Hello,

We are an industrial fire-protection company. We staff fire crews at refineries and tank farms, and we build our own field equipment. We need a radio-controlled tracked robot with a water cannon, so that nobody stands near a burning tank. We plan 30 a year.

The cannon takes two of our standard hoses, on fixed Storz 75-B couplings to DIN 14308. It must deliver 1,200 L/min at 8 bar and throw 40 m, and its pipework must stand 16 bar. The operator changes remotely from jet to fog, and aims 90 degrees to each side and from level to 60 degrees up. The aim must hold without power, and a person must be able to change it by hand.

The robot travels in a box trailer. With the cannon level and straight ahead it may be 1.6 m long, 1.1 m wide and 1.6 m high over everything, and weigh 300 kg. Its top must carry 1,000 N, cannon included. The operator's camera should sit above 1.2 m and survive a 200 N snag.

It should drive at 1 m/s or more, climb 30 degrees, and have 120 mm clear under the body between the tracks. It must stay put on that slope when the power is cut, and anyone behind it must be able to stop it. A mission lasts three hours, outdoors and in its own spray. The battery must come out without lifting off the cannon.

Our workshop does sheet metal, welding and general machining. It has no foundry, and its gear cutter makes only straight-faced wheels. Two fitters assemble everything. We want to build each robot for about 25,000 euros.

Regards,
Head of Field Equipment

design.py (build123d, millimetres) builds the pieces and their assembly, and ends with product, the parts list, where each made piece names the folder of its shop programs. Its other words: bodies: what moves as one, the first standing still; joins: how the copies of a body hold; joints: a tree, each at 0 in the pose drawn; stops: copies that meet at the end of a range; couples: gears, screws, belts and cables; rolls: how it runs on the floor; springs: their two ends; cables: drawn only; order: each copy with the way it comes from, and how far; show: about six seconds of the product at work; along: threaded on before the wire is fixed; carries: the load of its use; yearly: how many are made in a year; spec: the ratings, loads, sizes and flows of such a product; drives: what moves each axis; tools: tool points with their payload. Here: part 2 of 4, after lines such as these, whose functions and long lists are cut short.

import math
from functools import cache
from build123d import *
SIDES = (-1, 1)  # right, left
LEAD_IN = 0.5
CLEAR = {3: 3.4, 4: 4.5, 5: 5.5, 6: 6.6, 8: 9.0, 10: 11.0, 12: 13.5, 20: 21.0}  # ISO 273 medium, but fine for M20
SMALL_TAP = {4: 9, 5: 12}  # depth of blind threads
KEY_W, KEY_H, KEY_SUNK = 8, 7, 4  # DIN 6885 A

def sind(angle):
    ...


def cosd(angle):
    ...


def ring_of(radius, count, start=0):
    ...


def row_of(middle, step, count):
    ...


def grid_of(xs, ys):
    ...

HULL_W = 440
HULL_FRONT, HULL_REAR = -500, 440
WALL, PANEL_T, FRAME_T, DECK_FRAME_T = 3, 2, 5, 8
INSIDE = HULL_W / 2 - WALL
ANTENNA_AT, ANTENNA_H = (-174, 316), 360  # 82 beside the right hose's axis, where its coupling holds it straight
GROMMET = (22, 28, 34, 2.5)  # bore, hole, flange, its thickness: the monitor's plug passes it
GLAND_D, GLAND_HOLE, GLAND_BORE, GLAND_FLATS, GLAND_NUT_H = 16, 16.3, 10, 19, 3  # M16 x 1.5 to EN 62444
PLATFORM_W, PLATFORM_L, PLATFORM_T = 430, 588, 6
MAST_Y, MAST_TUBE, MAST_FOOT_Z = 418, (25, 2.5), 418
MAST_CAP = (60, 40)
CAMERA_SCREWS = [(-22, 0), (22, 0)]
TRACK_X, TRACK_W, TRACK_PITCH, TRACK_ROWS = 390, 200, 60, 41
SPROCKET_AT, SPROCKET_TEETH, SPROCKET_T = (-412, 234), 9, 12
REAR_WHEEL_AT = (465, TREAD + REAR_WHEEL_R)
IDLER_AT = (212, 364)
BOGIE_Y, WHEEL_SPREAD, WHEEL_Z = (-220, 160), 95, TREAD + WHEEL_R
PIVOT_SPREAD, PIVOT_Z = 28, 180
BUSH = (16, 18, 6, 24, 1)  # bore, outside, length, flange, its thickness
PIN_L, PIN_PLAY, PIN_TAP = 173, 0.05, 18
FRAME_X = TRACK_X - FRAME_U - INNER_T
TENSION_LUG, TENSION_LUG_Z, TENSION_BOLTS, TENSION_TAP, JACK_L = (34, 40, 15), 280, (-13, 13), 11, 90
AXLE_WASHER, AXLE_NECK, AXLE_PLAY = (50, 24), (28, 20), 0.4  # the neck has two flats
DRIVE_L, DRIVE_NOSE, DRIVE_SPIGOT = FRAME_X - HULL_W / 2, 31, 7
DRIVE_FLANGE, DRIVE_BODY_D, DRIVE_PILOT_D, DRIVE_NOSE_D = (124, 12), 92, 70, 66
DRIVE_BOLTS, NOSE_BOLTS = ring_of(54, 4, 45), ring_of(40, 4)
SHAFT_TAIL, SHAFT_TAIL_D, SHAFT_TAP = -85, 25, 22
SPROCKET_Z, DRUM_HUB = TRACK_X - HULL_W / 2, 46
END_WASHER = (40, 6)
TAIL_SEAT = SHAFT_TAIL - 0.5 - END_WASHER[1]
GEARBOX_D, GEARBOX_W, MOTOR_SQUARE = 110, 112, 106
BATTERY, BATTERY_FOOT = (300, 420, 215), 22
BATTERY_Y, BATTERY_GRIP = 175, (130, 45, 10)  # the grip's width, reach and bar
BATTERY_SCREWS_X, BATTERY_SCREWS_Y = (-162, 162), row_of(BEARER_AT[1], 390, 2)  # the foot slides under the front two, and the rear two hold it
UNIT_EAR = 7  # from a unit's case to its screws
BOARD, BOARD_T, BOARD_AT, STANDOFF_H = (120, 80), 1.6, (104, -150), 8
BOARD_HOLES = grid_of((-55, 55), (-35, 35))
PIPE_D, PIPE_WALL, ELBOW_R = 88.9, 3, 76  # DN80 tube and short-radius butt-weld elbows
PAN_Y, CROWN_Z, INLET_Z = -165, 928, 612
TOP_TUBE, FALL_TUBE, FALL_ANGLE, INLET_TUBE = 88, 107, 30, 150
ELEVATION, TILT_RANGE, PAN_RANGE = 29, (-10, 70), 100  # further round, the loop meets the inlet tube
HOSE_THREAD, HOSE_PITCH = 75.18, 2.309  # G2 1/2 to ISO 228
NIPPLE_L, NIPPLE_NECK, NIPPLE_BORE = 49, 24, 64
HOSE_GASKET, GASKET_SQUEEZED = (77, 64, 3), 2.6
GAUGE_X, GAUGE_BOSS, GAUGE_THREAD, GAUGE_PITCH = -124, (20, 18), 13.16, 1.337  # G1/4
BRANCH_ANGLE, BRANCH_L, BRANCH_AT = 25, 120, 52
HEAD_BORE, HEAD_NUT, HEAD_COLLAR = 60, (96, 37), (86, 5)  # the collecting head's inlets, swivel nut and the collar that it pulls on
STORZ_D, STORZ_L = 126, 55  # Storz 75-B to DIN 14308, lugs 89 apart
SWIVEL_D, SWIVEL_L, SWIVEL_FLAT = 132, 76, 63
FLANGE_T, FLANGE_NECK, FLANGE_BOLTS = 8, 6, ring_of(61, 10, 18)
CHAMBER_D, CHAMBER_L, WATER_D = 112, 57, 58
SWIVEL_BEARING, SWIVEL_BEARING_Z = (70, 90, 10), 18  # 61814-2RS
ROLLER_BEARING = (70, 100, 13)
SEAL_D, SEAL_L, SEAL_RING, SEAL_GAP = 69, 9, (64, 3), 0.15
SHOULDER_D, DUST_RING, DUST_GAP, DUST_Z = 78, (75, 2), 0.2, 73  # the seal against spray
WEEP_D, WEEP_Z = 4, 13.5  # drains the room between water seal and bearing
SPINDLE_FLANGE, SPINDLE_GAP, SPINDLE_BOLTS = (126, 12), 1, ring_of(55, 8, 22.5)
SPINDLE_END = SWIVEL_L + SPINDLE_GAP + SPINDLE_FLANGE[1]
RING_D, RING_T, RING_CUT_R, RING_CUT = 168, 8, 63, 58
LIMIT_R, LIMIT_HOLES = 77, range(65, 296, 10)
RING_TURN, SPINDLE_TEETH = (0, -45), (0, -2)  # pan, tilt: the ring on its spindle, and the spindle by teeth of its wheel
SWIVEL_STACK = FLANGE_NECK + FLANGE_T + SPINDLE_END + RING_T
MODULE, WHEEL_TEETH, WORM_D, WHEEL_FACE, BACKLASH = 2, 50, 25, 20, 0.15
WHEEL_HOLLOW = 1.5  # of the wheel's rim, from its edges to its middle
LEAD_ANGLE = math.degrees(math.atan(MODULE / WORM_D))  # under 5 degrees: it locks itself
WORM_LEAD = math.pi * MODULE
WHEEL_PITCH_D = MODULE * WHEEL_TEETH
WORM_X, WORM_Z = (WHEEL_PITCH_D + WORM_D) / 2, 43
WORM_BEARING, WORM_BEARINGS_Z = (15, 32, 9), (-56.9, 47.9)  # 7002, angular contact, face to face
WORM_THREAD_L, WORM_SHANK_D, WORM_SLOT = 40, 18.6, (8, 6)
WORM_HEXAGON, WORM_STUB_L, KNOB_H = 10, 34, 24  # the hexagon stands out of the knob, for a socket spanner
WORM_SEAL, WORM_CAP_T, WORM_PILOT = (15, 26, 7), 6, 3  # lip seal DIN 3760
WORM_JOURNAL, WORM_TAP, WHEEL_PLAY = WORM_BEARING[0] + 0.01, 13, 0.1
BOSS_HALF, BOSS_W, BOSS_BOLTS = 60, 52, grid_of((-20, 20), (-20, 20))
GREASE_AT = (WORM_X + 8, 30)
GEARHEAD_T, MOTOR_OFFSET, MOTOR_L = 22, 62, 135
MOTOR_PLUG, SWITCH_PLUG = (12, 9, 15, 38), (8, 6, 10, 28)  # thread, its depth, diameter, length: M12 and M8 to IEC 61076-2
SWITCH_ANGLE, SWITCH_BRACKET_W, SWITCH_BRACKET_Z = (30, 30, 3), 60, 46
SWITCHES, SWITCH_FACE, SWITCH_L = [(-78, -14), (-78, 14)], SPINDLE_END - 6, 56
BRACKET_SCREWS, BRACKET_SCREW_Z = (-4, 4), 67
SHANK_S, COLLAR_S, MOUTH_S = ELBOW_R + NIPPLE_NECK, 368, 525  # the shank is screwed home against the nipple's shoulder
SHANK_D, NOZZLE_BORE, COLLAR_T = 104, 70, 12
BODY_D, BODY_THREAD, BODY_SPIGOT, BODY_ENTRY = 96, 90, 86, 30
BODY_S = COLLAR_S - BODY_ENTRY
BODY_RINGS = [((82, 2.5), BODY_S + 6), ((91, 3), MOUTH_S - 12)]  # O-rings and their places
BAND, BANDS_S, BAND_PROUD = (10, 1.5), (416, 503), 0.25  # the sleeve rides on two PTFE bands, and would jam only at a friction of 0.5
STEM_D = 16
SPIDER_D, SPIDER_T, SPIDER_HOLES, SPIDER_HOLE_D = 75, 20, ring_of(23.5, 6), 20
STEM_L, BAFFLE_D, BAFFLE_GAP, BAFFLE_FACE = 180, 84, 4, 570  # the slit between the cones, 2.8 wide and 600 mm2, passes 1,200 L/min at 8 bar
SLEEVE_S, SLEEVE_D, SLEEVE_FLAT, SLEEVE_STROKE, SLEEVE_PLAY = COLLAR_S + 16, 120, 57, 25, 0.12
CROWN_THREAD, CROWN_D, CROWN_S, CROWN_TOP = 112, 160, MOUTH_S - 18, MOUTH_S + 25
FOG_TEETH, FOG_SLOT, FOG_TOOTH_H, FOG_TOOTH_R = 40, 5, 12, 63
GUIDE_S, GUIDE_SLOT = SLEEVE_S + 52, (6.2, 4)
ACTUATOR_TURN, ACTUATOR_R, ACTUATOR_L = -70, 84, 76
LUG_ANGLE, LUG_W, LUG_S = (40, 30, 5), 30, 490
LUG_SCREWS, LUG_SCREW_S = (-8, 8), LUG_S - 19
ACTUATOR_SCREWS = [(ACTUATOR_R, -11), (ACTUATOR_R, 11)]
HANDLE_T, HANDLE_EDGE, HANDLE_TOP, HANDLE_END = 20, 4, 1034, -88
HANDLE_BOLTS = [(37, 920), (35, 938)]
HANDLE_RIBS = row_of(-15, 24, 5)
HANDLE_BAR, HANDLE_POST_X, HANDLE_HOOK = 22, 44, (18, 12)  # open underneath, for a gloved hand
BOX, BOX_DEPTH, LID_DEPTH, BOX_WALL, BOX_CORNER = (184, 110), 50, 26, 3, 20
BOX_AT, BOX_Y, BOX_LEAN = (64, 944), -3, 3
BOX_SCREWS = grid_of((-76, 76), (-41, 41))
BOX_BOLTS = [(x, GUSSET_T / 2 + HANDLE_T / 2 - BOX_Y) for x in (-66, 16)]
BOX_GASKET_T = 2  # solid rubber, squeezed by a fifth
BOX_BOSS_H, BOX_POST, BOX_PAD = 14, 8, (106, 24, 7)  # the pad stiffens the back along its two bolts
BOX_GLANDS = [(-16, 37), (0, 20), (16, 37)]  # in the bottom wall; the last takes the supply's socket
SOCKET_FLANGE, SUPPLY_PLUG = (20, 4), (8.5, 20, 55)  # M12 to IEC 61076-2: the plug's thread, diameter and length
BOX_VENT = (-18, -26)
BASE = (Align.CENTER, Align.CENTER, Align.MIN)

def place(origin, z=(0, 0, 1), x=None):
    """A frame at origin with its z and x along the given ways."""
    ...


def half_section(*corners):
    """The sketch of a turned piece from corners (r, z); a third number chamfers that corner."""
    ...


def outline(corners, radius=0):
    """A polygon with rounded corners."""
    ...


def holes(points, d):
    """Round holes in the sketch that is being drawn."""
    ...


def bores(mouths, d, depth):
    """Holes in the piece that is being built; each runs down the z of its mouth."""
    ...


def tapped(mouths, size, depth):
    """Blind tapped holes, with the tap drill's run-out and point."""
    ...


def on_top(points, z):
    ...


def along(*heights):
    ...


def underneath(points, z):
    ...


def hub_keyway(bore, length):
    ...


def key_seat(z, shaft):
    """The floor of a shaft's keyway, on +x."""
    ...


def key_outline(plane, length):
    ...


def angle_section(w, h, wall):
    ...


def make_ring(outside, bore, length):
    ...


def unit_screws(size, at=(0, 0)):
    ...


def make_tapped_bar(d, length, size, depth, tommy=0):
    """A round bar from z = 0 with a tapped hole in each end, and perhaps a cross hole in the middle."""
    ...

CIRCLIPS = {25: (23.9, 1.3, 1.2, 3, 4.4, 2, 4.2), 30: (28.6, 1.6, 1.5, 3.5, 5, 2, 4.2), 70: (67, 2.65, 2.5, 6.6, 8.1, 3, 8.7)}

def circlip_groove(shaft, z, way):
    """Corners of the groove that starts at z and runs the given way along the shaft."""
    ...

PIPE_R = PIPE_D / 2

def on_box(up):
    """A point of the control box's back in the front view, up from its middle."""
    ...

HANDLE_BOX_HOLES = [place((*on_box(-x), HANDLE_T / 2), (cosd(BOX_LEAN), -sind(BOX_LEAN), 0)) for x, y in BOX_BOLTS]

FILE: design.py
def handle_outline():
    top, (hook, drop) = HANDLE_TOP - 4, HANDLE_HOOK
    under = top - HANDLE_BAR
    ribs = [p for x in HANDLE_RIBS[::-1] for p in ((x + 12, top - 1), (x, HANDLE_TOP + 1))]
    grip = [(HANDLE_END, top - 3), (HANDLE_END, under - drop), (HANDLE_END + hook, under - drop), (HANDLE_END + hook + drop, under), (HANDLE_POST_X, under)]
    return outline([on_box(-32), on_box(top - BOX_AT[1]), *ribs, *grip, (HANDLE_POST_X, 966), (12, 944), (35, 906)], 8)


def make_handle():
    with BuildPart() as handle:
        extrude(handle_outline(), amount=HANDLE_T)
        fillet(handle.edges().group_by(Axis.Z)[0] + handle.edges().group_by(Axis.Z)[-1], HANDLE_EDGE)
        bores(on_top(HANDLE_BOLTS, HANDLE_T), 6, HANDLE_T)
        tapped(HANDLE_BOX_HOLES, 5, SMALL_TAP[5])
    return handle.part


# The box lies on its back here: x points down, z away from the handle.
BOX_GLAND_MOUTHS = [place((BOX[0] / 2, y, z), (1, 0, 0)) for y, z in BOX_GLANDS] + [place((*BOX_VENT, 0), (0, 0, -1))]


def box_outline():
    with BuildSketch() as sketch:
        RectangleRounded(*BOX, BOX_CORNER)
    return sketch.sketch


def box_room(z):
    """The inside of box and lid, less the corner posts."""
    x, y = (size / 2 - BOX_WALL - 1 for size in BOX)
    a, b = (at - BOX_POST for at in BOX_SCREWS[-1])
    half = [(x, b), (a, b), (a, y), (-a, y), (-a, b), (-x, b)]
    return Pos(0, 0, z) * outline(half + [(-u, -v) for u, v in half], 6)


def make_control_box():
    with BuildPart() as box:
        extrude(box_outline(), amount=BOX_DEPTH)
        fillet(box.edges().group_by(Axis.Z)[0], 5)
        extrude(box_room(BOX_WALL + 1), amount=BOX_DEPTH, mode=Mode.SUBTRACT)
        with Locations(*on_top(BOARD_HOLES, BOX_WALL)):
            Cylinder(4.5, BOX_BOSS_H, align=BASE)
        with Locations(((BOX_BOLTS[0][0] + BOX_BOLTS[1][0]) / 2, BOX_BOLTS[0][1])):
            Box(*BOX_PAD, align=BASE)
        bores(on_top(BOARD_HOLES, BOX_WALL + BOX_BOSS_H), 4, 7)
        bores(on_top(BOX_SCREWS, BOX_DEPTH), 5, 10)
        bores(underneath(BOX_BOLTS, 0), CLEAR[5], BOX_PAD[2])
        bores(BOX_GLAND_MOUTHS, GLAND_HOLE, BOX_WALL + 1)
    return box.part


LID_SEAT = 5


def make_box_lid():
    with BuildPart() as lid:
        extrude(box_outline(), amount=LID_DEPTH)
        fillet(lid.edges().group_by(Axis.Z)[-1], 8)
        extrude(box_room(0), amount=LID_DEPTH - BOX_WALL - 1, mode=Mode.SUBTRACT)
        bores(on_top(BOX_SCREWS, LID_DEPTH), 8, LID_DEPTH - LID_SEAT)
        bores(on_top(BOX_SCREWS, LID_DEPTH), CLEAR[4], LID_DEPTH)
    return lid.part


def make_box_gasket():
    with BuildPart() as gasket:
        with BuildSketch():
            add(box_outline())
            add(box_room(0), mode=Mode.SUBTRACT)
            holes(BOX_SCREWS, CLEAR[4])
        extrude(amount=BOX_GASKET_T)
    return gasket.part


# ---- Monitor: swivel ----
BOSS_MOUTHS = [place((WORM_X + a, way * BOSS_HALF, WORM_Z + b), (0, way, 0)) for way in SIDES for a, b in BOSS_BOLTS]
BRACKET_MOUTHS = [place((-SWIVEL_FLAT, y, BRACKET_SCREW_Z), (-1, 0, 0)) for y in BRACKET_SCREWS]
WEEP_MOUTH, GREASE_MOUTH = place((-SWIVEL_FLAT, 0, WEEP_Z), (-1, 0, 0)), place((*GREASE_AT, WORM_Z - BOSS_W / 2), (0, 0, -1))
SWIVEL_LIP_D, LIP_RELIEF = SHOULDER_D + 2 * DUST_GAP, (ROLLER_BEARING[1] - 10, 0.5)
SWIVEL_FLOOR = CHAMBER_L + ROLLER_BEARING[2]


def swivel_outline(boss):
    with BuildSketch() as sketch:
        Circle(SWIVEL_D / 2)
        with Locations((-SWIVEL_FLAT, 0)):
            Rectangle(10, SWIVEL_D, align=(Align.MAX, Align.CENTER), mode=Mode.SUBTRACT)
        if boss:
            Rectangle(WORM_X + BOSS_W / 2, 2 * BOSS_HALF, align=(Align.MIN, Align.CENTER))
            fillet(sketch.vertices().filter_by_position(Axis.X, 10, 40), 12)
    return sketch.sketch


def make_swivel_housing():
    seat, relief, lip = ROLLER_BEARING[1] / 2, LIP_RELIEF[0] / 2, SWIVEL_LIP_D / 2
    with BuildPart() as housing:
        extrude(swivel_outline(boss=False), amount=SWIVEL_L)
        extrude(Pos(0, 0, WORM_Z - BOSS_W / 2) * swivel_outline(boss=True), amount=BOSS_W)
        revolve(half_section((0, 0), (CHAMBER_D / 2 + LEAD_IN, 0), (CHAMBER_D / 2, LEAD_IN), (CHAMBER_D / 2, CHAMBER_L), (seat, CHAMBER_L, LEAD_IN),
                             (seat, SWIVEL_FLOOR), (relief, SWIVEL_FLOOR), (relief, SWIVEL_FLOOR + LIP_RELIEF[1]), (lip, SWIVEL_FLOOR + LIP_RELIEF[1]),
                             (lip, SWIVEL_L - 1), (lip + 1, SWIVEL_L), (0, SWIVEL_L)), Axis.Z, mode=Mode.SUBTRACT)
        bores([WEEP_MOUTH], WEEP_D, SWIVEL_FLAT - CHAMBER_D / 2 + 1)
        bores([GREASE_MOUTH], 6, BOSS_W / 2)
        bores([place((WORM_X, BOSS_HALF, WORM_Z), (0, 1, 0))], WORM_BEARING[1], 2 * BOSS_HALF)
        tapped(underneath(FLANGE_BOLTS, 0), 5, SMALL_TAP[5])
        tapped(BOSS_MOUTHS, 5, SMALL_TAP[5])
        tapped(BRACKET_MOUTHS, 4, SMALL_TAP[4])
    return housing.part


PILOT_D, PILOT_END, SEAT_FLOOR = CHAMBER_D - 0.1, SWIVEL_BEARING_Z + SWIVEL_BEARING[2] - 1, SWIVEL_BEARING_Z - 0.2
WEEP_WALL, FLANGE_WEEP_MOUTH = (PILOT_D - SWIVEL_BEARING[1]) / 2 + 2, place((-PILOT_D / 2, 0, WEEP_Z), (-1, 0, 0))


def loop_flange_section(stock=0):
    """stock: what is left on face, pilot and both bores until the loop is welded."""
    top, pilot, seat, bore = -FLANGE_T - FLANGE_NECK, PILOT_D / 2 + stock, SWIVEL_BEARING[1] / 2 - stock, SEAL_D / 2 - stock
    relief = PILOT_D / 2 - WEEP_WALL
    return half_section((PIPE_R - PIPE_WALL, top), (PIPE_R, top), (PIPE_R, -FLANGE_T), (SWIVEL_D / 2, -FLANGE_T, 1), (SWIVEL_D / 2, stock, LEAD_IN + stock),
                        (pilot, stock), (pilot, PILOT_END, 1 + stock), (seat, PILOT_END, LEAD_IN + stock), (seat, SEAT_FLOOR), (relief, SEAT_FLOOR),
                        (relief, SEAL_L), (bore, SEAL_L, 1 + stock), (bore, top + PIPE_R - PIPE_WALL - bore))


def make_loop_flange():
    """Welded to the loop, and finished after that; its spigot centres the housing and carries the upper bearing and the seal's bore."""
    with BuildPart() as flange:
        revolve(loop_flange_section(), Axis.Z)
        bores(on_top(FLANGE_BOLTS, 0), CLEAR[5], FLANGE_T)
        bores([FLANGE_WEEP_MOUTH], WEEP_D, WEEP_WALL + 1)
    return flange.part


SEAL_Z, SPINDLE_KEY, HEAD_SUNK = 4.5, 25, (10.5, 6.5)
SPIGOT_SEAL_Z = SPINDLE_END + RING_T / 2


def ring_groove(r, ring, z):
    """Corners of an O-ring's groove in a shaft of radius r."""
    half = ring[1] * 2 / 3
    return [(r, z - half), (ring[0] / 2, z - half), (ring[0] / 2, z + half), (r, z + half)]


def make_spindle():
    """One end turns in the loop's flange; the other is a spigot that centres it in the limit ring, and seals there."""
    r, land, shoulder, flange = SWIVEL_BEARING[0] / 2, SEAL_D / 2 - SEAL_GAP, SHOULDER_D / 2, SPINDLE_FLANGE[0] / 2
    back, spigot, tip = SWIVEL_L + SPINDLE_GAP, SEAL_D / 2 - 0.05, SPINDLE_END + RING_T
    with BuildPart() as spindle:
        revolve(half_section((WATER_D / 2, 0, 1), (land, 0, LEAD_IN), *ring_groove(land, SEAL_RING, SEAL_Z), (land, SEAL_L), (r, SEAL_L + 2),
                             *circlip_groove(70, SWIVEL_BEARING_Z, -1)[::-1], (r, SWIVEL_FLOOR), (shoulder, SWIVEL_FLOOR),
                             *ring_groove(shoulder, DUST_RING, DUST_Z), (shoulder, back), (flange, back, LEAD_IN), (flange, SPINDLE_END, LEAD_IN),
                             (spigot, SPINDLE_END), *ring_groove(spigot, SEAL_RING, SPIGOT_SEAL_Z), (spigot, tip, LEAD_IN), (WATER_D / 2, tip, 1)), Axis.Z)
        extrude(key_outline(key_seat(WORM_Z, 2 * r), SPINDLE_KEY), amount=KEY_H, mode=Mode.SUBTRACT)
        bores(underneath(SPINDLE_BOLTS, back), *HEAD_SUNK)
        bores(underneath(SPINDLE_BOLTS, back), CLEAR[6], SPINDLE_FLANGE[1])
    return spindle.part


LIMIT_POINTS = [(LIMIT_R * cosd(a), LIMIT_R * sind(a)) for a in LIMIT_HOLES]


def limit_ring_outline():
    with BuildSketch() as sketch:
        Circle(RING_D / 2)
        Polygon((0, 0), (RING_D * cosd(RING_CUT), -RING_D * sind(RING_CUT)), (2 * RING_D, 0), (RING_D * cosd(RING_CUT), RING_D * sind(RING_CUT)),
                align=None, mode=Mode.SUBTRACT)
        Circle(RING_CUT_R)  # cut back, so that the two rings pass each other
        holes([(0, 0)], SEAL_D)
    return sketch.sketch


def make_limit_ring():
    """Welded to its pipe at the top, then faced and bored from below."""
    with BuildPart() as ring:
        extrude(limit_ring_outline(), amount=RING_T)
        chamfer(ring.edges().group_by(Axis.Z)[0].filter_by(GeomType.CIRCLE).sort_by(SortBy.RADIUS)[0], 1)
        bores(on_top(SPINDLE_BOLTS, RING_T), 6, RING_T)
        bores(on_top(LIMIT_POINTS, RING_T), CLEAR[6], RING_T)
    return ring.part


WORM_TIP_R, WORM_ROOT_R = WORM_D / 2 + MODULE, WORM_D / 2 - 1.25 * MODULE


def throat(z):
    """How far the worm's crest falls back from the wheel, z beside the wheel's middle."""
    return WORM_TIP_R - math.sqrt(WORM_TIP_R ** 2 - z ** 2)


def wheel_rim(z):
    return WHEEL_PITCH_D / 2 + MODULE + WHEEL_HOLLOW * (2 * z / WHEEL_FACE) ** 2


def gear_outline(z):
    """The wheel's section at z: involute teeth of 20 degrees pressure angle, shifted out to wrap the worm, with a gap on +x at z = 0."""
    pitch, lean = WHEEL_PITCH_D / 2, math.tan(math.radians(20))
    root, twist = pitch - 1.25 * MODULE + throat(z), z * math.tan(math.radians(LEAD_ANGLE)) / pitch
    radii = (root, (root + wheel_rim(z)) / 2, wheel_rim(z))

    def flank(r, tooth, way):
        roll = math.acos(pitch * math.cos(math.atan(lean)) / r)
        half = math.pi / 2 / WHEEL_TEETH + (throat(z) * lean - BACKLASH / 2) / pitch + lean - math.atan(lean) - math.tan(roll) + roll
        turn = (tooth + 0.5) * 2 * math.pi / WHEEL_TEETH + twist + way * half
        return r * math.cos(turn), r * math.sin(turn)

    with BuildSketch(Plane.XY.offset(z)) as sketch:
        with BuildLine():
            for k in range(WHEEL_TEETH):
                ThreePointArc(*[flank(r, k, -1) for r in radii])
                Line(flank(radii[2], k, -1), flank(radii[2], k, 1))
                ThreePointArc(*[flank(r, k, 1) for r in radii[::-1]])
                Line(flank(radii[0], k, 1), flank(radii[0], k + 1, -1))
        make_face()
    return sketch.sketch


WHEEL_HUB = (82, SWIVEL_BEARING_Z + SWIVEL_BEARING[2] - WORM_Z, CHAMBER_L - WORM_Z)  # diameter, from, to


def make_worm_wheel():
    """Throated: its teeth wrap the worm, and bear along a line."""
    (hub, low, high), bore = WHEEL_HUB, (SWIVEL_BEARING[0] + WHEEL_PLAY) / 2
    with BuildPart() as wheel:
        loft([gear_outline(z) for z in row_of(0, WHEEL_FACE / 4, 5)])
        with Locations((0, 0, low)):
            Cylinder(hub / 2, high - low, align=BASE)
        revolve(half_section((0, low), (bore + LEAD_IN, low), (bore, low + LEAD_IN), (bore, high - LEAD_IN), (bore + LEAD_IN, high), (0, high)), Axis.Z,
                mode=Mode.SUBTRACT)
        hub_keyway(SWIVEL_BEARING[0], high - low)
    return wheel.part


WORM_GAP = WORM_LEAD / 2 - 2.5 * MODULE * math.tan(math.radians(20))  # width of the groove's floor
WORM_SHOULDER, WORM_END = -BOSS_HALF - WORM_CAP_T - 1, WORM_BEARINGS_Z[1] + WORM_BEARING[2]
WORM_STUB = (12, WORM_SHOULDER - WORM_STUB_L)  # diameter as turned, end


def worm_hexagon(play=0):
    """With a flat on +x."""
    return Rot(0, 0, 30) * hexagon(WORM_HEXAGON + play)


def make_worm_blank():
    journal, shank, stub, half = WORM_JOURNAL / 2, WORM_SHANK_D / 2, WORM_STUB[0] / 2, WORM_THREAD_L / 2
    rear, front, rise = WORM_BEARINGS_Z[0] + WORM_BEARING[2], WORM_BEARINGS_Z[1], WORM_TIP_R - WORM_SHANK_D / 2
    with BuildPart() as blank:
        revolve(half_section((0, WORM_STUB[1]), (stub, WORM_STUB[1], 1), (stub, WORM_SHOULDER), (journal, WORM_SHOULDER, 1), (journal, rear),
                             (shank, rear), (shank, -half), (WORM_TIP_R, rise - half), (WORM_TIP_R, half - rise), (shank, half), (shank, front),
                             (journal, front), (journal, WORM_END, LEAD_IN), (0, WORM_END)), Axis.Z)
    return blank.part


def make_worm():
    """One right-hand start; a groove lies on +x at z = 0."""
    top = WORM_TIP_R + 0.5
    flare = WORM_GAP / 2 + (top - WORM_ROOT_R) * math.tan(math.radians(20))
    section = half_section((WORM_ROOT_R, -WORM_GAP / 2), (top, -flare), (top, flare), (WORM_ROOT_R, WORM_GAP / 2)).face()
    turn = Solid.sweep(section, Wire([Edge.make_helix(WORM_LEAD, WORM_LEAD, WORM_D / 2)]), is_frenet=True)
    with BuildPart() as worm:
        add(make_worm_blank())
        for k in range(-4, 4):
            add(Pos(0, 0, k * WORM_LEAD) * turn, mode=Mode.SUBTRACT)
        with Locations((0, 0, WORM_END - WORM_SLOT[1])):
            Box(2 * WORM_BEARING[0], *WORM_SLOT, align=BASE, mode=Mode.SUBTRACT)  # takes the motor's tang
        tapped(along(WORM_END - WORM_SLOT[1]), 4, WORM_TAP)
        with BuildSketch(Plane.XY.offset(WORM_STUB[1])):
            Circle(WORM_STUB[0])
            add(worm_hexagon(), mode=Mode.SUBTRACT)
        extrude(amount=WORM_STUB_L, mode=Mode.SUBTRACT)
    return worm.part


WORM_PILOT_D, WORM_SEAL_DEPTH, WORM_CAP_HOLE = WORM_BEARING[1] - 0.04, WORM_SEAL[2] + 0.3, WORM_SEAL[0] + 2


def worm_cap_outline():
    with BuildSketch() as sketch:
        RectangleRounded(BOSS_W, BOSS_W, 5)
    return sketch.sketch


def make_worm_cap():
    """Lies on the housing at z = 0; its pilot holds the bearing, and the lip seal sits in it."""
    pilot, seat, floor = WORM_PILOT_D / 2, WORM_SEAL[1] / 2, WORM_PILOT - WORM_SEAL_DEPTH
    with BuildPart() as cap:
        extrude(worm_cap_outline(), amount=-WORM_CAP_T)
        revolve(half_section((0, 0), (pilot, 0), (pilot, WORM_PILOT, LEAD_IN), (0, WORM_PILOT)), Axis.Z)
        revolve(half_section((0, floor), (seat, floor), (seat, WORM_PILOT - LEAD_IN), (seat + LEAD_IN, WORM_PILOT), (0, WORM_PILOT)), Axis.Z, mode=Mode.SUBTRACT)
        bores(along(0), WORM_CAP_HOLE, WORM_CAP_T)
        bores(on_top(BOSS_BOLTS, 0), CLEAR[5], WORM_CAP_T)
    return cap.part


# The angle's corner is the origin; its x leg stands out from the housing, its y leg lies on the flat.
SWITCH_MOUTHS = [place((-x - SWIVEL_FLAT, 0, y), (0, -1, 0)) for x, y in SWITCHES]
SWITCH_FOOT_MOUTHS = [place((0, BRACKET_SCREW_Z - SWITCH_BRACKET_Z, y), (-1, 0, 0)) for y in BRACKET_SCREWS]


def make_switch_bracket():
    with BuildPart() as bracket:
        extrude(angle_section(*SWITCH_ANGLE), amount=SWITCH_BRACKET_W / 2, both=True)
        bores(SWITCH_MOUTHS, 12.2, SWITCH_ANGLE[2])
        bores(SWITCH_FOOT_MOUTHS, CLEAR[4], SWITCH_ANGLE[2])
    return bracket.part


# ---- Nozzle: z is s, and the actuator lies on +x ----
GASKET_SEAT = ELBOW_R + NIPPLE_L + GASKET_SQUEEZED
SHANK_FLARE = BODY_S - 16  # from here the bore widens, from the gasket's to the nozzle's
SHANK_THREADS = [(HOSE_THREAD, HOSE_PITCH, SHANK_S, GASKET_SEAT - 6), (BODY_THREAD, 2, COLLAR_S - 13, COLLAR_S)]


def make_nozzle_shank():
    r, bore, thread, nut = SHANK_D / 2, NOZZLE_BORE / 2, HOSE_THREAD / 2, BODY_THREAD / 2
    relief, run_out = SHANK_THREADS[0][3], SHANK_THREADS[1][2]
    with BuildPart() as shank:
        revolve(half_section((thread, SHANK_S), (r - 3, SHANK_S, 2), (r - 3, SHANK_S + 24), (r + 3, SHANK_S + 32), (r + 3, 190), (r - 2, 190), (r - 2, 205),
                             (r + 1, 205), (r + 1, 275), (r - 2, 275), (r - 2, COLLAR_S - 40), (r + 1, COLLAR_S - 40), (r + 1, COLLAR_S, 1),
                             (nut, COLLAR_S), (nut, run_out), (nut + 0.4, run_out), (nut + 0.4, run_out - 4), (BODY_SPIGOT / 2, run_out - 4, 1),
                             (BODY_SPIGOT / 2, BODY_S - 1), (bore, BODY_S - 1), (NIPPLE_BORE / 2, SHANK_FLARE), (NIPPLE_BORE / 2, GASKET_SEAT),
                             (thread + 1.4, GASKET_SEAT), (thread + 1.4, relief), (thread, relief)), Axis.Z)
    return shank.part


BODY_THREAD_S = (COLLAR_S - 14, COLLAR_S + 1)


def guide_slot():
    with BuildSketch(Plane((BODY_D / 2 - GUIDE_SLOT[1], 0, GUIDE_S + SLEEVE_STROKE / 2), x_dir=(0, 0, 1), z_dir=(1, 0, 0))) as sketch:
        SlotCenterToCenter(SLEEVE_STROKE, GUIDE_SLOT[0])
    return sketch.sketch


def make_nozzle_body():
    r, spigot, thread, bore, shoulder = BODY_D / 2 - BAND_PROUD, BODY_SPIGOT / 2 - 0.05, BODY_THREAD / 2, NOZZLE_BORE / 2, COLLAR_S + COLLAR_T
    (start, end), floor, half = BODY_THREAD_S, BODY_D / 2 - BAND[1], BAND[0] / 2 + 0.1
    bands = [corner for s in BANDS_S for corner in ((r, s - half), (floor, s - half), (floor, s + half), (r, s + half))]
    with BuildPart() as body:
        revolve(half_section((SPIDER_D / 2, BODY_S, LEAD_IN), (spigot, BODY_S, 1), *ring_groove(spigot, *BODY_RINGS[0]), (spigot, start), (thread, start, 1),
                             (thread, end), (thread - 1.6, end), (thread - 1.6, end + 4), (thread, end + 4), (thread, shoulder), (r, shoulder), *bands,
                             *ring_groove(r, *BODY_RINGS[1]), (r, MOUTH_S, 1), (BAFFLE_D / 2, MOUTH_S), (bore, MOUTH_S + bore - BAFFLE_D / 2),
                             (bore, BODY_S + SPIDER_T), (SPIDER_D / 2, BODY_S + SPIDER_T)), Axis.Z)
        extrude(guide_slot(), amount=GUIDE_SLOT[1], mode=Mode.SUBTRACT)
    return body.part


def make_guide_band():
    with BuildPart() as band:
        add(make_ring(BODY_D, BODY_D - 2 * BAND[1], BAND[0]))
        Box(BODY_D, 2, BAND[0], align=(Align.MAX, Align.CENTER, Align.MIN), mode=Mode.SUBTRACT)
    return band.part


def make_spider():
    """Holds the stem, and straightens the stream."""
    r = SPIDER_D / 2 + 0.04
    with BuildPart() as spider:
        revolve(half_section((CLEAR[8] / 2, 0), (r, 0, LEAD_IN), (r, SPIDER_T, LEAD_IN), (CLEAR[8] / 2, SPIDER_T)), Axis.Z)
        bores(on_top(SPIDER_HOLES, SPIDER_T), SPIDER_HOLE_D, SPIDER_T)
    return spider.part


STEM_END = BODY_S + SPIDER_T + STEM_L


def make_stem():
    return make_tapped_bar(STEM_D, STEM_L, 8, PIN_TAP)


def make_baffle():
    r, lip, socket = BAFFLE_D / 2, MOUTH_S + BAFFLE_GAP, STEM_D / 2 + 0.05
    with BuildPart() as baffle:
        revolve(half_section((socket, lip - r + 12, LEAD_IN), (12, lip - r + 12), (r, lip), (r, BAFFLE_FACE - 8, 3), (r - 6, BAFFLE_FACE - 8),
                             (r - 8, BAFFLE_FACE - 3), (14, BAFFLE_FACE - 3), (12, BAFFLE_FACE + 4), (CLEAR[8] / 2, BAFFLE_FACE + 4), (CLEAR[8] / 2, STEM_END),
                             (socket, STEM_END)), Axis.Z)
    return baffle.part


SLEEVE_MOUTHS = {6: [place((SLEEVE_FLAT, 0, GUIDE_S), (1, 0, 0))], 5: [place((SLEEVE_FLAT, y, LUG_SCREW_S), (1, 0, 0)) for y in LUG_SCREWS]}
FLAT_END = LUG_S + 3


def make_sleeve():
    r, bore, thread = SLEEVE_D / 2, (BODY_D + SLEEVE_PLAY) / 2, CROWN_THREAD / 2
    with BuildPart() as sleeve:
        revolve(half_section((bore, SLEEVE_S, 1), (r, SLEEVE_S, 2), (r, CROWN_S), (thread - 1.6, CROWN_S), (thread - 1.6, CROWN_S + 4), (thread, CROWN_S + 4),
                             (thread, MOUTH_S, 1.5), (bore, MOUTH_S, LEAD_IN)), Axis.Z)
        with Locations((SLEEVE_FLAT, 0, SLEEVE_S)):
            Box(r, r, FLAT_END - SLEEVE_S, align=(Align.MIN, Align.CENTER, Align.MIN), mode=Mode.SUBTRACT)
        for size, mouths in SLEEVE_MOUTHS.items():
            bores(mouths, size, 14)
    return sleeve.part


def make_fog_ring():
    r, thread, root = CROWN_D / 2, CROWN_THREAD / 2, CROWN_TOP - FOG_TOOTH_H
    with BuildPart() as ring:
        revolve(half_section((thread, CROWN_S), (r - 16, CROWN_S), (r, CROWN_S + 12), (r, CROWN_TOP - 7), (r - 7, CROWN_TOP), (FOG_TOOTH_R + 2, CROWN_TOP),
                             (FOG_TOOTH_R, root - 1), (BODY_D / 2 + 1, MOUTH_S + 2.5), (BODY_D / 2 + 1, MOUTH_S + 0.5), (thread + 0.4, MOUTH_S + 0.5),
                             (thread + 0.4, MOUTH_S - 3.5), (thread, MOUTH_S - 3.5)), Axis.Z)
        with Locations((0, 0, root)), PolarLocations((r + FOG_TOOTH_R) / 2, FOG_TEETH):
            Box(r - FOG_TOOTH_R + 4, FOG_SLOT, FOG_TOOTH_H, align=BASE, mode=Mode.SUBTRACT)
    return ring.part


def make_actuator_collar():
    with BuildPart() as collar:
        with BuildSketch():
            Circle(SLEEVE_D / 2 - 1)
            with Locations((ACTUATOR_R - 12, 0)):
                RectangleRounded(54, 42, 10)
            holes([(0, 0)], BODY_THREAD + 0.4)
            holes(ACTUATOR_SCREWS, CLEAR[5])
        extrude(amount=COLLAR_T)
    return collar.part


# The angle's corner is the origin; its x leg stands out from the sleeve, its y leg points back along it.
LUG_MOUTHS = {6: [place((ACTUATOR_R - SLEEVE_FLAT, 0, 0), (0, -1, 0))], 5: [place((0, LUG_S - LUG_SCREW_S, y), (-1, 0, 0)) for y in LUG_SCREWS]}


def make_sleeve_lug():
    with BuildPart() as lug:
        extrude(angle_section(*LUG_ANGLE), amount=LUG_W / 2, both=True)
        for size, mouths in LUG_MOUTHS.items():
            bores(mouths, CLEAR[size], LUG_ANGLE[2])
    return lug.part


# ---- Standard parts and bought units ----
CAP_HEAD = {3: 5.5, 4: 7, 5: 8.5, 6: 10, 8: 13, 10: 16, 12: 18}
BUTTON_HEAD = {4: (7.6, 2.2), 5: (9.5, 2.75), 6: (10.5, 3.3), 8: (14, 4.4), 10: (17.5, 5.5)}
HEX_KEY = {3: 2.5, 4: 3, 5: 4, 6: 5, 8: 6, 10: 8, 12: 10}
FLATS = {5: 8, 6: 10, 8: 13, 10: 16, 12: 18, 20: 30}
HEX_HEAD = {5: 3.5, 6: 4, 8: 5.3, 10: 6.4, 12: 7.5}
NUTS = {"ISO4032 M10": (10, 8.4, 0), "ISO7040 M6": (6, 5.2, 1.8), "ISO7040 M8": (8, 6.8, 2.4), "ISO7040 M10": (10, 8.4, 3),
        "ISO7040 M20": (20, 18, 6), "ISO4035 M12x1": (12, 6, 0)}  # thread, height, nylon collar


def hexagon(flats, z=0):
    with BuildSketch(Plane.XY.offset(z)) as sketch:
        RegularPolygon(flats / 2, 6, major_radius=False)
    return sketch.sketch


@cache
def make_screw(name):
    kind, size = name.split(" M")
    d, length = (int(v) for v in size.split("x"))
    shank = [(0, -length), (d / 2, -length, min(0.6, 0.12 * d)), (d / 2, 0)]
    with BuildPart() as screw:
        if kind == "ISO4762":
            revolve(half_section(*shank, (CAP_HEAD[d] / 2, 0), (CAP_HEAD[d] / 2, d, d / 10), (0, d)), Axis.Z)
            extrude(hexagon(HEX_KEY[d], d), amount=-0.55 * d, mode=Mode.SUBTRACT)
        elif kind == "ISO7380":
            r, h = BUTTON_HEAD[d][0] / 2, BUTTON_HEAD[d][1]
            revolve(half_section(*shank, (r, 0), (r, 0.15 * h), (0.8 * r, 0.62 * h), (0.45 * r, h), (0, h)), Axis.Z)
            extrude(hexagon(0.6 * d, h), amount=-0.6 * h, mode=Mode.SUBTRACT)
        elif kind == "ISO4026":
            revolve(half_section(*shank, (0, 0)), Axis.Z)
            extrude(hexagon(d / 2), amount=-0.4 * d, mode=Mode.SUBTRACT)
        else:
            revolve(half_section(*shank, (0, 0)), Axis.Z)
            extrude(hexagon(FLATS[d]), amount=HEX_HEAD[d])
    return screw.part


@cache
def make_nut(name):
    d, height, collar = NUTS[name]
    with BuildPart() as nut:
        extrude(hexagon(FLATS[d]), amount=height)
        if collar:
            Cylinder(0.47 * FLATS[d], height + collar, align=BASE)
        bores([Pos(0, 0, height + collar)], d, height + collar)
    return nut.part


def race(size):
    return (size[0] + 0.32 * (size[1] - size[0])) / 2


def make_inner_ring(size):
    with BuildPart() as ring:
        revolve(half_section((size[0] / 2, 0, LEAD_IN), (race(size), 0), (race(size), size[2]), (size[0] / 2, size[2], LEAD_IN)), Axis.Z)
    return ring.part


def make_outer_ring(size):
    """With the balls and the two sunk seals."""
    r, width, inner = size[1] / 2, size[2], race(size) + 0.05
    lip = r - 0.14 * (size[1] - size[0])
    with BuildPart() as ring:
        revolve(half_section((inner, 0.4), (lip, 0.4), (lip, 0), (r, 0, LEAD_IN), (r, width, LEAD_IN), (lip, width), (lip, width - 0.4), (inner, width - 0.4)),
                Axis.Z)
    return ring.part


def make_circlip(shaft):
    groove, _, thickness, breadth, lug, hole, gap = CIRCLIPS[shaft]
    inner, eye = groove / 2, gap / 2 + hole
    with BuildPart() as clip:
        with BuildSketch() as flat:
            with Locations((0, 0.2 * breadth)):
                Circle(inner + 0.8 * breadth)
            with Locations((-eye, -0.6 * inner), (eye, -0.6 * inner)):
                Rectangle(2 * hole, inner + lug, align=(Align.CENTER, Align.MAX))
            Circle(inner + lug, mode=Mode.INTERSECT)
            Circle(inner, mode=Mode.SUBTRACT)
            Rectangle(gap, inner + 2 * lug, align=(Align.CENTER, Align.MAX), mode=Mode.SUBTRACT)
            fillet(flat.vertices(), 0.15 * breadth)
            holes(grid_of((-eye, eye), [-math.sqrt((inner + lug - hole) ** 2 - eye ** 2)]), hole)
        extrude(amount=thickness)
    return clip.part


def make_key(length):
    with BuildPart() as key:
        extrude(key_outline(Plane.XY, length), amount=KEY_H)
    return key.part


def make_o_ring(ring):
    with BuildPart() as seal:
        Torus(sum(ring) / 2, ring[1] / 2)
    return seal.part


def make_lip_seal(size):
    bore, r, width = size[0] / 2, size[1] / 2 + 0.1, size[2]
    with BuildPart() as seal:
        revolve(half_section((r, 0, LEAD_IN), (r, width), (bore + 1, width), (bore, 2), (bore + 2.5, 1), (bore + 3, width - 2), (r - 2, width - 2), (r - 2, 0)),
                Axis.Z)
    return seal.part


def make_bush():
    bore, outside, length, flange, lip = BUSH
    with BuildPart() as bush:
        revolve(half_section((bore / 2, lip - length, 0.4), (outside / 2 + 0.015, lip - length, 0.3), (outside / 2 + 0.015, 0), (flange / 2, 0),
                             (flange / 2, lip), (bore / 2, lip, LEAD_IN)), Axis.Z)
    return bush.part


def make_elbow():
    """Starts along z and turns toward x."""
    with BuildPart() as elbow:
        with BuildSketch():
            Circle(PIPE_R)
            Circle(PIPE_R - PIPE_WALL, mode=Mode.SUBTRACT)
        revolve(axis=Axis((ELBOW_R, 0, 0), (0, 1, 0)), revolution_arc=90)
    return elbow.part


BRANCHES = [Pos(0, 0, BRANCH_AT) * Rot(0, way * BRANCH_ANGLE, 0) for way in SIDES]
HEAD_SEAT = NIPPLE_L - NIPPLE_NECK - 1 + GASKET_SQUEEZED


HEAD_NECK_R = HOSE_GASKET[0] / 2 + 0.5


def make_collecting_head():
    """Two inlets with male G2 1/2 threads join in one outlet, whose collar the swivel nut draws onto the gasket."""
    collar, back, neck = HEAD_COLLAR[0] / 2, HEAD_SEAT + HEAD_COLLAR[1], HEAD_NUT[1] + 1
    with BuildPart() as head:
        revolve(half_section((0, HEAD_SEAT), (collar, HEAD_SEAT), (collar, back), (HEAD_NECK_R, back), (HEAD_NECK_R, neck), (44, neck, 2), (44, BRANCH_AT + 14),
                             (0, BRANCH_AT + 14)), Axis.Z)
        with Locations(*BRANCHES):
            Cylinder(41, BRANCH_L - 8, align=BASE)
            Cylinder(HOSE_THREAD / 2, BRANCH_L + 12, align=BASE)
            Cylinder(HEAD_BORE / 2, BRANCH_L + 12, align=BASE, mode=Mode.SUBTRACT)
        bores(along(BRANCH_AT + 13), NIPPLE_BORE, BRANCH_AT)
    return head.part


def make_head_nut():
    """Female G2 1/2; it turns on the collecting head, which stays level while it is tightened."""
    (d, length), thread, room, back = HEAD_NUT, HOSE_THREAD / 2, HEAD_COLLAR[0] / 2 + 0.2, HEAD_SEAT + HEAD_COLLAR[1]
    with BuildPart() as nut:
        with Locations((0, 0, 6)), PolarLocations(d / 2 + 2, 4, 45):
            Box(8, 7, length - 12, align=BASE)  # ribs for the spanner
        revolve(half_section((thread, 0), (d / 2, 0, 2), (d / 2, length, 2), (HEAD_NECK_R + 0.4, length), (HEAD_NECK_R + 0.4, back), (room, back),
                             (room, HEAD_SEAT - 6), (thread, HEAD_SEAT - 6)), Axis.Z)
    return nut.part


def make_storz_coupling():
    r, thread = STORZ_D / 2, HOSE_THREAD / 2
    with BuildPart() as coupling:
        revolve(half_section((thread, 0), (45, 0, 1), (45, 26), (r - 6, 30), (r, 36, 2), (r, STORZ_L, 2), (53, STORZ_L), (53, STORZ_L - 10), (38, STORZ_L - 10),
                             (38, STORZ_L), (NIPPLE_BORE / 2, STORZ_L), (NIPPLE_BORE / 2, 20), (thread, 20)), Axis.Z)
        with Locations((0, 0, STORZ_L - 11)), PolarLocations(47.5, 2, 90):
            Box(6, 20, 24, align=BASE)  # the two lugs
        with Locations((0, 0, 12)), PolarLocations(48, 4, 45):
            Box(12, 7, 20, align=BASE)  # ribs for the spanner
    return coupling.part


def make_gauge():
    """Back entry: the dial looks up."""
    with BuildPart() as gauge:
        revolve(half_section((0, -11), (GAUGE_THREAD / 2, -11, 0.6), (GAUGE_THREAD / 2, 0), (0, 0)), Axis.Z)
        Box(14, 14, 12, align=BASE)
        revolve(half_section((0, 12), (29, 12, 2), (29, 34), (31.5, 34), (31.5, 43, 1), (27, 43), (27, 41), (0, 41)), Axis.Z)
    return gauge.part


# The track motor's z is the output's axis, with z = 0 on the hull's wall; the motor runs along x.
MOTOR_MIDDLE, MOTOR_PLUGS, MOTOR_PLUG_H = -GEARBOX_W / 2 - 4, (120, 245, 305), 62  # plugs: phases, brake, encoder
GEARBOX_RECESS, HOLLOW_SHAFT = DRIVE_SPIGOT - WALL + 1, (40, -GEARBOX_W + 20)


def make_track_motor():
    along = Plane((0, 0, MOTOR_MIDDLE), x_dir=(0, 1, 0), z_dir=(1, 0, 0))
    with BuildPart() as motor:
        with Locations((0, 0, -GEARBOX_W)):
            Cylinder(GEARBOX_D / 2, GEARBOX_W, align=BASE)
        with Locations(*on_top(DRIVE_BOLTS, -24)):
            Cylinder(8, 24, align=BASE)
        for start, end, size, corner in ((0, 72, 92, 10), (72, 88, MOTOR_SQUARE, 8), (88, 222, MOTOR_SQUARE - 4, 22), (222, 285, 98, 48), (285, 325, 76, 37)):
            with BuildSketch(along.offset(start)):  # gearbox neck, flange, stator, brake, encoder cap
                RectangleRounded(size, size, corner)
            extrude(amount=end - start)
        with Locations(*[(x, 0, MOTOR_MIDDLE) for x in MOTOR_PLUGS]):
            Cylinder(9, 2 * MOTOR_PLUG_H, rotation=(90, 0, 0))
        bores([Pos(0, 0, 0)], DRIVE_PILOT_D + 0.05, GEARBOX_RECESS)
        bores([Pos(0, 0, 0)], HOLLOW_SHAFT[0] + 0.2, GEARBOX_W)
        bores(on_top(DRIVE_BOLTS, 0), 8, 18)
    return motor.part


def make_track_motor_output():
    """The keyed hollow shaft, with the web that the end screw bears on."""
    face = WALL - DRIVE_SPIGOT
    with BuildPart() as output:
        with Locations((0, 0, HOLLOW_SHAFT[1])):
            Cylinder(HOLLOW_SHAFT[0] / 2, face - HOLLOW_SHAFT[1], align=BASE)
        bores(along(face), SHAFT_TAIL_D, GEARBOX_W)
        hub_keyway(SHAFT_TAIL_D, GEARBOX_W)
        with Locations((0, 0, WALL + TAIL_SEAT)):
            add(make_ring(HOLLOW_SHAFT[0] - 2, CLEAR[10], END_WASHER[1]))
    return output.part


MOTOR_SOCKET = place((MOTOR_OFFSET, 0, -MOTOR_L), (0, 0, -1))


def make_monitor_motor():
    """A flat gearhead on the worm's end (z = 0), with the motor folded back beside the worm."""
    with BuildPart() as motor:
        with BuildSketch():
            RectangleRounded(BOSS_W, BOSS_W, 5)
            with Locations((MOTOR_OFFSET / 2, 0)):
                Rectangle(MOTOR_OFFSET, BOSS_W - 8)
            with Locations((MOTOR_OFFSET, 0)):
                Circle(BOSS_W / 2 + 1)
            holes(BOSS_BOLTS, CLEAR[5])
        extrude(amount=GEARHEAD_T)
        revolve(Pos(MOTOR_OFFSET, 0, 0) * half_section((0, -MOTOR_L), (23, -MOTOR_L, 3), (23, 28 - MOTOR_L), (26, 28 - MOTOR_L, 1), (26, -40, 1), (24, -40),
                                                       (24, 0), (25, 0), (25, GEARHEAD_T + 8, 3), (0, GEARHEAD_T + 8)), Axis((MOTOR_OFFSET, 0, 0), (0, 0, 1)))
        with Locations(MOTOR_SOCKET):
            Cylinder(MOTOR_PLUG[0] / 2, MOTOR_PLUG[1] + 1, align=BASE)
        with Locations((0, 0, -WORM_PILOT)):
            Cylinder(WORM_PILOT_D / 2, WORM_PILOT, align=BASE)
        bores(underneath([(0, 0)], -WORM_PILOT), 23, WORM_PILOT)
        bores(underneath([(0, 0)], -WORM_PILOT), MOTOR_SHAFT[0] + 0.2, GEARHEAD_T + WORM_PILOT)
    return motor.part

MOTOR_SHAFT = (14, 15)  # diameter, height over the gearhead's face


def make_monitor_motor_shaft():
    """Hollow, for the screw that draws its tang into the worm."""
    floor = WORM_END - WORM_SLOT[1] - BOSS_HALF
    with BuildPart() as shaft:
        with Locations((0, 0, -2)):
            Cylinder(MOTOR_SHAFT[0] / 2, MOTOR_SHAFT[1] + 2, align=BASE)
        with Locations((0, 0, floor)):
            Box(11, WORM_SLOT[0] - 0.05, -floor, align=BASE)
        bores(along(MOTOR_SHAFT[1]), CLEAR[4], MOTOR_SHAFT[1] - floor)
    return shaft.part


KNOB_SCREW_Z = 6


def make_handwheel():
    with BuildPart() as knob:
        Cylinder(11, KNOB_H / 2, align=BASE)
        with BuildSketch(Plane.XY.offset(KNOB_H / 2)) as star:
            Circle(23)
            holes(ring_of(28, 6), 19)
            fillet(star.vertices(), 3)
        extrude(amount=KNOB_H / 2)
        extrude(worm_hexagon(0.1), amount=KNOB_H, mode=Mode.SUBTRACT)
        bores([place((11, 0, KNOB_SCREW_Z), (1, 0, 0))], 5, 9)
    return knob.part


SWITCH_STUB = SWITCH_PLUG[1] + 1


def make_proximity_switch():
    with BuildPart() as switch:
        revolve(half_section((0, -SWITCH_L), (SWITCH_PLUG[0] / 2, -SWITCH_L), (SWITCH_PLUG[0] / 2, SWITCH_STUB - SWITCH_L), (6, SWITCH_STUB - SWITCH_L), (6, 0, 0.6),
                             (0, 0)), Axis.Z)
    return switch.part


def make_plug(size):
    """A moulded cable plug whose nut screws onto a socket; its mouth lies at z = 0."""
    thread, depth, d, length = size
    with BuildPart() as plug:
        revolve(half_section((thread / 2, 0), (d / 2, 0, LEAD_IN), (d / 2, depth + 3, LEAD_IN), (d / 2 - 1, depth + 3), (d / 2 - 1, 0.7 * length), (0.3 * d, length),
                             (0, length), (0, depth), (thread / 2, depth)), Axis.Z)
    return plug.part


SOCKET_FLOOR = SOCKET_FLANGE[1] - SUPPLY_PLUG[0]


def make_supply_socket():
    with BuildPart() as socket:
        revolve(half_section((0, -12), (GLAND_D / 2, -12), (GLAND_D / 2, 0), (SOCKET_FLANGE[0] / 2, 0), (SOCKET_FLANGE[0] / 2, SOCKET_FLANGE[1], LEAD_IN),
                             (6, SOCKET_FLANGE[1]), (6, SOCKET_FLOOR), (0, SOCKET_FLOOR)), Axis.Z)
    return socket.part


def make_supply_plug():
    thread, d, length = SUPPLY_PLUG
    with BuildPart() as plug:
        revolve(half_section((0, 0), (6, 0, LEAD_IN), (6, thread + 1), (d / 2, thread + 1, LEAD_IN), (d / 2, thread + 12, LEAD_IN), (d / 2 - 1, thread + 12),
                             (d / 2 - 1, length - 10), (5.5, length), (0, length)), Axis.Z)
    return plug.part


def make_grease_nipple():
    """DIN 71412 A."""
    with BuildPart() as nipple:
        revolve(half_section((0, -5.5), (3, -5.5, 0.6), (3, 3), (2.45, 4.4), (2.45, 5.8), (3.25, 6.8), (3.25, 7.9), (1.6, 10.5), (0, 10.5)), Axis.Z)
        extrude(hexagon(7), amount=3)
    return nipple.part


ACTUATOR_MOTOR = (-4, -33)
ACTUATOR_SOCKET = place((*ACTUATOR_MOTOR, 0), (0, 0, -1))


def make_actuator():
    with BuildPart() as actuator:
        with BuildSketch():
            RectangleRounded(32, 40, 12)
        extrude(amount=ACTUATOR_L)
        with Locations((*ACTUATOR_MOTOR, 0)):
            Cylinder(16, ACTUATOR_L - 16, align=BASE)
        with Locations(ACTUATOR_SOCKET):
            Cylinder(MOTOR_PLUG[0] / 2, MOTOR_PLUG[1] + 1, align=BASE)
        bores([Pos(0, 0, ACTUATOR_L)], 14.1, ACTUATOR_L - 16)
        bores(underneath([(0, y) for x, y in ACTUATOR_SCREWS], 0), 5, 12)
    return actuator.part


ROD_END = LUG_S - LUG_ANGLE[2] - COLLAR_S - COLLAR_T


def make_actuator_rod():
    with BuildPart() as rod:
        with Locations((0, 0, 18)):
            Cylinder(7, ROD_END - 18, align=BASE)
        bores([Pos(0, 0, ROD_END)], 6, 14)
    return rod.part


BATTERY_PLUGS, PLUG_REACH, PLUG_TOP = [(108, 64), (-120, 30)], 42, 200  # shrouded, on the rear face beside the grip: x and width of each
BATTERY_LEADS = (94, 124, -120)  # minus, plus, charging


def make_battery():
    (front, rear), (width, reach, bar) = [y - BATTERY_Y for y in BATTERY_SCREWS_Y], BATTERY_GRIP
    with BuildPart() as battery:
        with BuildSketch():
            RectangleRounded(*BATTERY[:2], 10)
        extrude(amount=BATTERY[2])
        with BuildSketch():
            with Locations((0, (front + rear) / 2)):
                RectangleRounded(BATTERY[0] + 2 * BATTERY_FOOT, rear - front + 24, 5)
            holes(grid_of(BATTERY_SCREWS_X, [rear]), CLEAR[6])
            with Locations(*grid_of(BATTERY_SCREWS_X, [front - 10])):
                SlotCenterToCenter(20, CLEAR[8], rotation=90, mode=Mode.SUBTRACT)
        extrude(amount=WALL)
        with BuildSketch(Plane.XY.offset(BATTERY[2] / 2)):
            with Locations((0, BATTERY[1] / 2)):
                RectangleRounded(width, 2 * reach, 2 * bar)
                RectangleRounded(width - 2 * bar, 2 * (reach - bar), bar, mode=Mode.SUBTRACT)
        extrude(amount=2 * bar)
        for x, breadth in BATTERY_PLUGS:
            with Locations((x, BATTERY[1] / 2 - 1, PLUG_TOP)):
                Box(breadth, PLUG_REACH + 1, 48, align=(Align.CENTER, Align.MIN, Align.MAX))
    return battery.part


def make_battery_stud():
    """DIN 923: its shoulder is a tenth longer than the battery's foot is thick."""
    shoulder = WALL + 0.1
    with BuildPart() as stud:
        revolve(half_section((0, -9), (3, -9, 0.6), (3, 0), (4, 0), (4, shoulder), (6.5, shoulder), (6.5, 2 * shoulder, LEAD_IN), (0, 2 * shoulder)), Axis.Z)
        with Locations((0, 0, 2 * shoulder)):
            Box(13, 1.6, 3.2, mode=Mode.SUBTRACT)
    return stud.part


def make_unit(size, posts, fins=0):
    """A cased electrical unit with two ears and terminal posts on top."""
    with BuildPart() as unit:
        with BuildSketch():
            RectangleRounded(*size[:2], 4)
        extrude(amount=size[2])
        with BuildSketch():
            RectangleRounded(min(size[0] - 10, 40), size[1] + 4 * UNIT_EAR, 3)
            holes(unit_screws(size), CLEAR[4])
        extrude(amount=2)
        if fins:
            with Locations(*[(x, 0, size[2]) for x in row_of(0, 9, fins)]):
                Box(5, size[1] / 2 - 8, 16, mode=Mode.SUBTRACT)
        with Locations(*on_top(posts, size[2])):
            Cylinder(6, 6, align=BASE)
    return unit.part


CONTROLLER_POSTS = grid_of((-30, 0, 30), (-55, 55))
CONVERTER_POSTS = [(-20, -30), (0, -30), (20, -30)]
CONTACTOR_POSTS = [(0, 20), (-15, 0), (15, 0), (0, -20)]  # in, two out, coil and mirror contact
RELAY_POSTS, RESISTOR_POSTS = [(0, -14), (0, 0), (0, 14)], [(0, -15), (0, 15)]
FUSE_POSTS = [(0, -24), (0, 24)]
RECEIVER_POSTS = [(10, -20), (-10, 20), (10, 20)]


def make_standoff():
    with BuildPart() as standoff:
        extrude(hexagon(5.5), amount=STANDOFF_H)
        with Locations((0, 0, -6)):
            Cylinder(1.5, 6, align=BASE)
        bores([Pos(0, 0, STANDOFF_H)], 3, 6)
    return standoff.part


def make_insert(size, length):
    with BuildPart() as insert:
        with Locations((0, 0, -length)):
            add(make_ring(size + 1, size, length))
    return insert.part


def make_gland():
    with BuildPart() as gland:
        revolve(half_section((0, -12), (GLAND_D / 2, -12), (GLAND_D / 2, 0), (7.6, 0), (7.6, 5.5), (10.5, 5.5), (10.5, 19), (7.6, 25), (0, 25)), Axis.Z)
        extrude(hexagon(GLAND_FLATS), amount=3.5)
        bores([Pos(0, 0, 25)], GLAND_BORE, 37)
    return gland.part


def make_gland_nut():
    with BuildPart() as nut:
        extrude(hexagon(GLAND_FLATS), amount=GLAND_NUT_H)
        bores(along(GLAND_NUT_H), GLAND_D, GLAND_NUT_H)
    return nut.part


def make_grommet():
    bore, hole, flange, lip = GROMMET[0] / 2, GROMMET[1] / 2, GROMMET[2] / 2, GROMMET[3]
    with BuildPart() as grommet:
        revolve(half_section((bore, -PLATFORM_T - lip, 1), (flange, -PLATFORM_T - lip, 1.5), (flange, -PLATFORM_T), (hole, -PLATFORM_T), (hole, 0), (flange, 0),
                             (flange, lip, 1.5), (bore, lip, 1)), Axis.Z)
    return grommet.part


def make_mast_plug():
    """Leads the camera's cable out of the mast's foot."""
    width, wall = MAST_TUBE
    with BuildPart() as plug:
        for size, height in ((width - 2 * wall + 0.4, 12), (width, -3)):
            with BuildSketch():
                RectangleRounded(size, size, 2)
                holes([(0, 0)], 4.5)
            extrude(amount=height)
    return plug.part


def make_vent():
    with BuildPart() as vent:
        revolve(half_section((0, -12), (GLAND_D / 2, -12), (GLAND_D / 2, 0), (8.5, 0), (8.5, 12, 2), (0, 12)), Axis.Z)
        extrude(hexagon(GLAND_FLATS), amount=5)
    return vent.part


def make_antenna():
    with BuildPart() as antenna:
        revolve(half_section((0, -14), (GLAND_D / 2, -14), (GLAND_D / 2, 0), (11, 0), (11, 14, 2), (6, 14), (6, 45), (4.5, 55), (3.5, ANTENNA_H, 1),
                             (0, ANTENNA_H)), Axis.Z)
    return antenna.part


PANEL_UNIT_DEPTH = 44


def make_panel_unit(*head):
    """Goes through a 22 mm panel hole; head is its half section in front of the panel."""
    with BuildPart() as unit:
        revolve(half_section((0, -PANEL_UNIT_DEPTH), (9.5, -PANEL_UNIT_DEPTH), (9.5, -14), (11, -14), (11, 0), *head), Axis.Z)
    return unit.part


def make_stop_button():
    return make_panel_unit((15, 0), (15, 11, 1), (9, 11), (9, 20), (20, 20, 1), (20, 30), (15, 37), (0, 39))


def make_isolator():
    with BuildPart() as isolator:
        add(make_panel_unit((22, 0), (22, 8, 2), (10, 8), (10, 18), (0, 18)))
        with Locations((0, 0, 12)):
            Box(44, 9, 20, align=BASE)
    return isolator.part


def make_charging_socket():
    return make_panel_unit((16, 0), (16, 4), (13, 4), (13, 16, 2), (0, 16))


def make_camera():
    with BuildPart() as camera:
        with BuildSketch():
            RectangleRounded(MAST_CAP[0], 70, 8)
        extrude(amount=50)
        with BuildSketch(Plane((0, -34, 27), x_dir=(1, 0, 0), z_dir=(0, -1, 0))):
            Circle(18)
        extrude(amount=18)
        bores([place((0, -52, 27), (0, -1, 0))], 28, 6)
        bores(underneath(CAMERA_SCREWS, 0), 4, 9)
    return camera.part


# ---- Where everything stands ----
UP, DOWN, REAR, FRONT = (0, 0, 1), (0, 0, -1), (0, 1, 0), (0, -1, 0)
FLIP = Rot(180, 0, 0)
SIDE_VIEW = place((0, 0, 0), (1, 0, 0), REAR)


def side_plate(side, x, thickness):
    """For a plate drawn in the side view, whose inner face lies x from the middle."""
    return Pos(x if side > 0 else -x - thickness, 0, 0) * SIDE_VIEW


def end_plate(y):
    """For a plate drawn in the front view, whose rear face lies at y."""
    return place((0, y, 0), FRONT)


def across(side, x, point, way=1):
    """On an axis across the robot through point (y, z), x from the middle; z points outward (way = 1) and x up."""
    return place((side * x, *point), (side * way, 0, 0), UP)


def each(frames, *places):
    return [frame * at for frame in frames for at in places]


def spot(frame, x=0, y=0, z=0):
    return [round(v, 2) for v in (frame * Pos(x, y, z)).position]


def heading(frame, x=0, y=0, z=1):
    return [round(v, 4) + 0.0 for v in (frame * Pos(x, y, z)).position - frame.position]


ARM_KEYS = [(side, y, way) for side in SIDES for y in BOGIE_Y for way in SIDES]
ARMS = [place((side * TRACK_X, y + way * PIVOT_SPREAD, PIVOT_Z), (way, 0, 0), (0, way, 0)) for side, y, way in ARM_KEYS]
STATIONS = [across(side, TRACK_X, (y + way * WHEEL_SPREAD, WHEEL_Z)) for side, y, way in ARM_KEYS]
IDLERS = [across(side, TRACK_X, at) for at in (IDLER_AT, REAR_WHEEL_AT) for side in SIDES]
WHEELS = STATIONS + IDLERS
DRIVES = [across(side, HULL_W / 2, SPROCKET_AT) for side in SIDES]
MOTORS = [place((side * INSIDE, *SPROCKET_AT), (side, 0, 0), REAR) for side in SIDES]
DRUMS = each(DRIVES, Pos(0, 0, SPROCKET_Z) * FLIP, Pos(0, 0, SPROCKET_Z))
LUG_X = FRAME_X - TENSION_LUG[0] / 2
JACK_TIP = IDLER_AT[1] - AXLE_WASHER[0] / 2


def on_rear(at, depth=0):
    return place((at[0], HULL_REAR - depth, at[1]), FRONT if depth else REAR)


FALL = (0, -sind(FALL_ANGLE), -cosd(FALL_ANGLE))
JET = (0, -cosd(ELEVATION), sind(ELEVATION))
CORNER = place((-2 * ELBOW_R - TOP_TUBE, PAN_Y, CROWN_Z), FALL, (1, 0, 0))  # where the crown and the falling leg cross
TILT_AT = spot(CORNER, z=2 * ELBOW_R + FALL_TUBE)
PAN = place((0, PAN_Y, CROWN_Z - ELBOW_R - FLANGE_T - FLANGE_NECK), DOWN, REAR)
TILT = place((TILT_AT[0] + ELBOW_R + FLANGE_T + FLANGE_NECK, *TILT_AT[1:]), (1, 0, 0), UP)
SWIVELS = [PAN, TILT]
SPINDLES = [frame * Rot(0, 0, teeth * 360 / WHEEL_TEETH) for frame, teeth in zip(SWIVELS, SPINDLE_TEETH)]
RINGS = [frame * Pos(0, 0, SPINDLE_END) * Rot(0, 0, turn) for frame, turn in zip(SPINDLES, RING_TURN)]
WORMS = each(SWIVELS, place((WORM_X, 0, WORM_Z), (0, 1, 0)))
BARREL = place((TILT_AT[0] + 2 * ELBOW_R + SWIVEL_STACK, *TILT_AT[1:]), JET, (1, 0, 0))
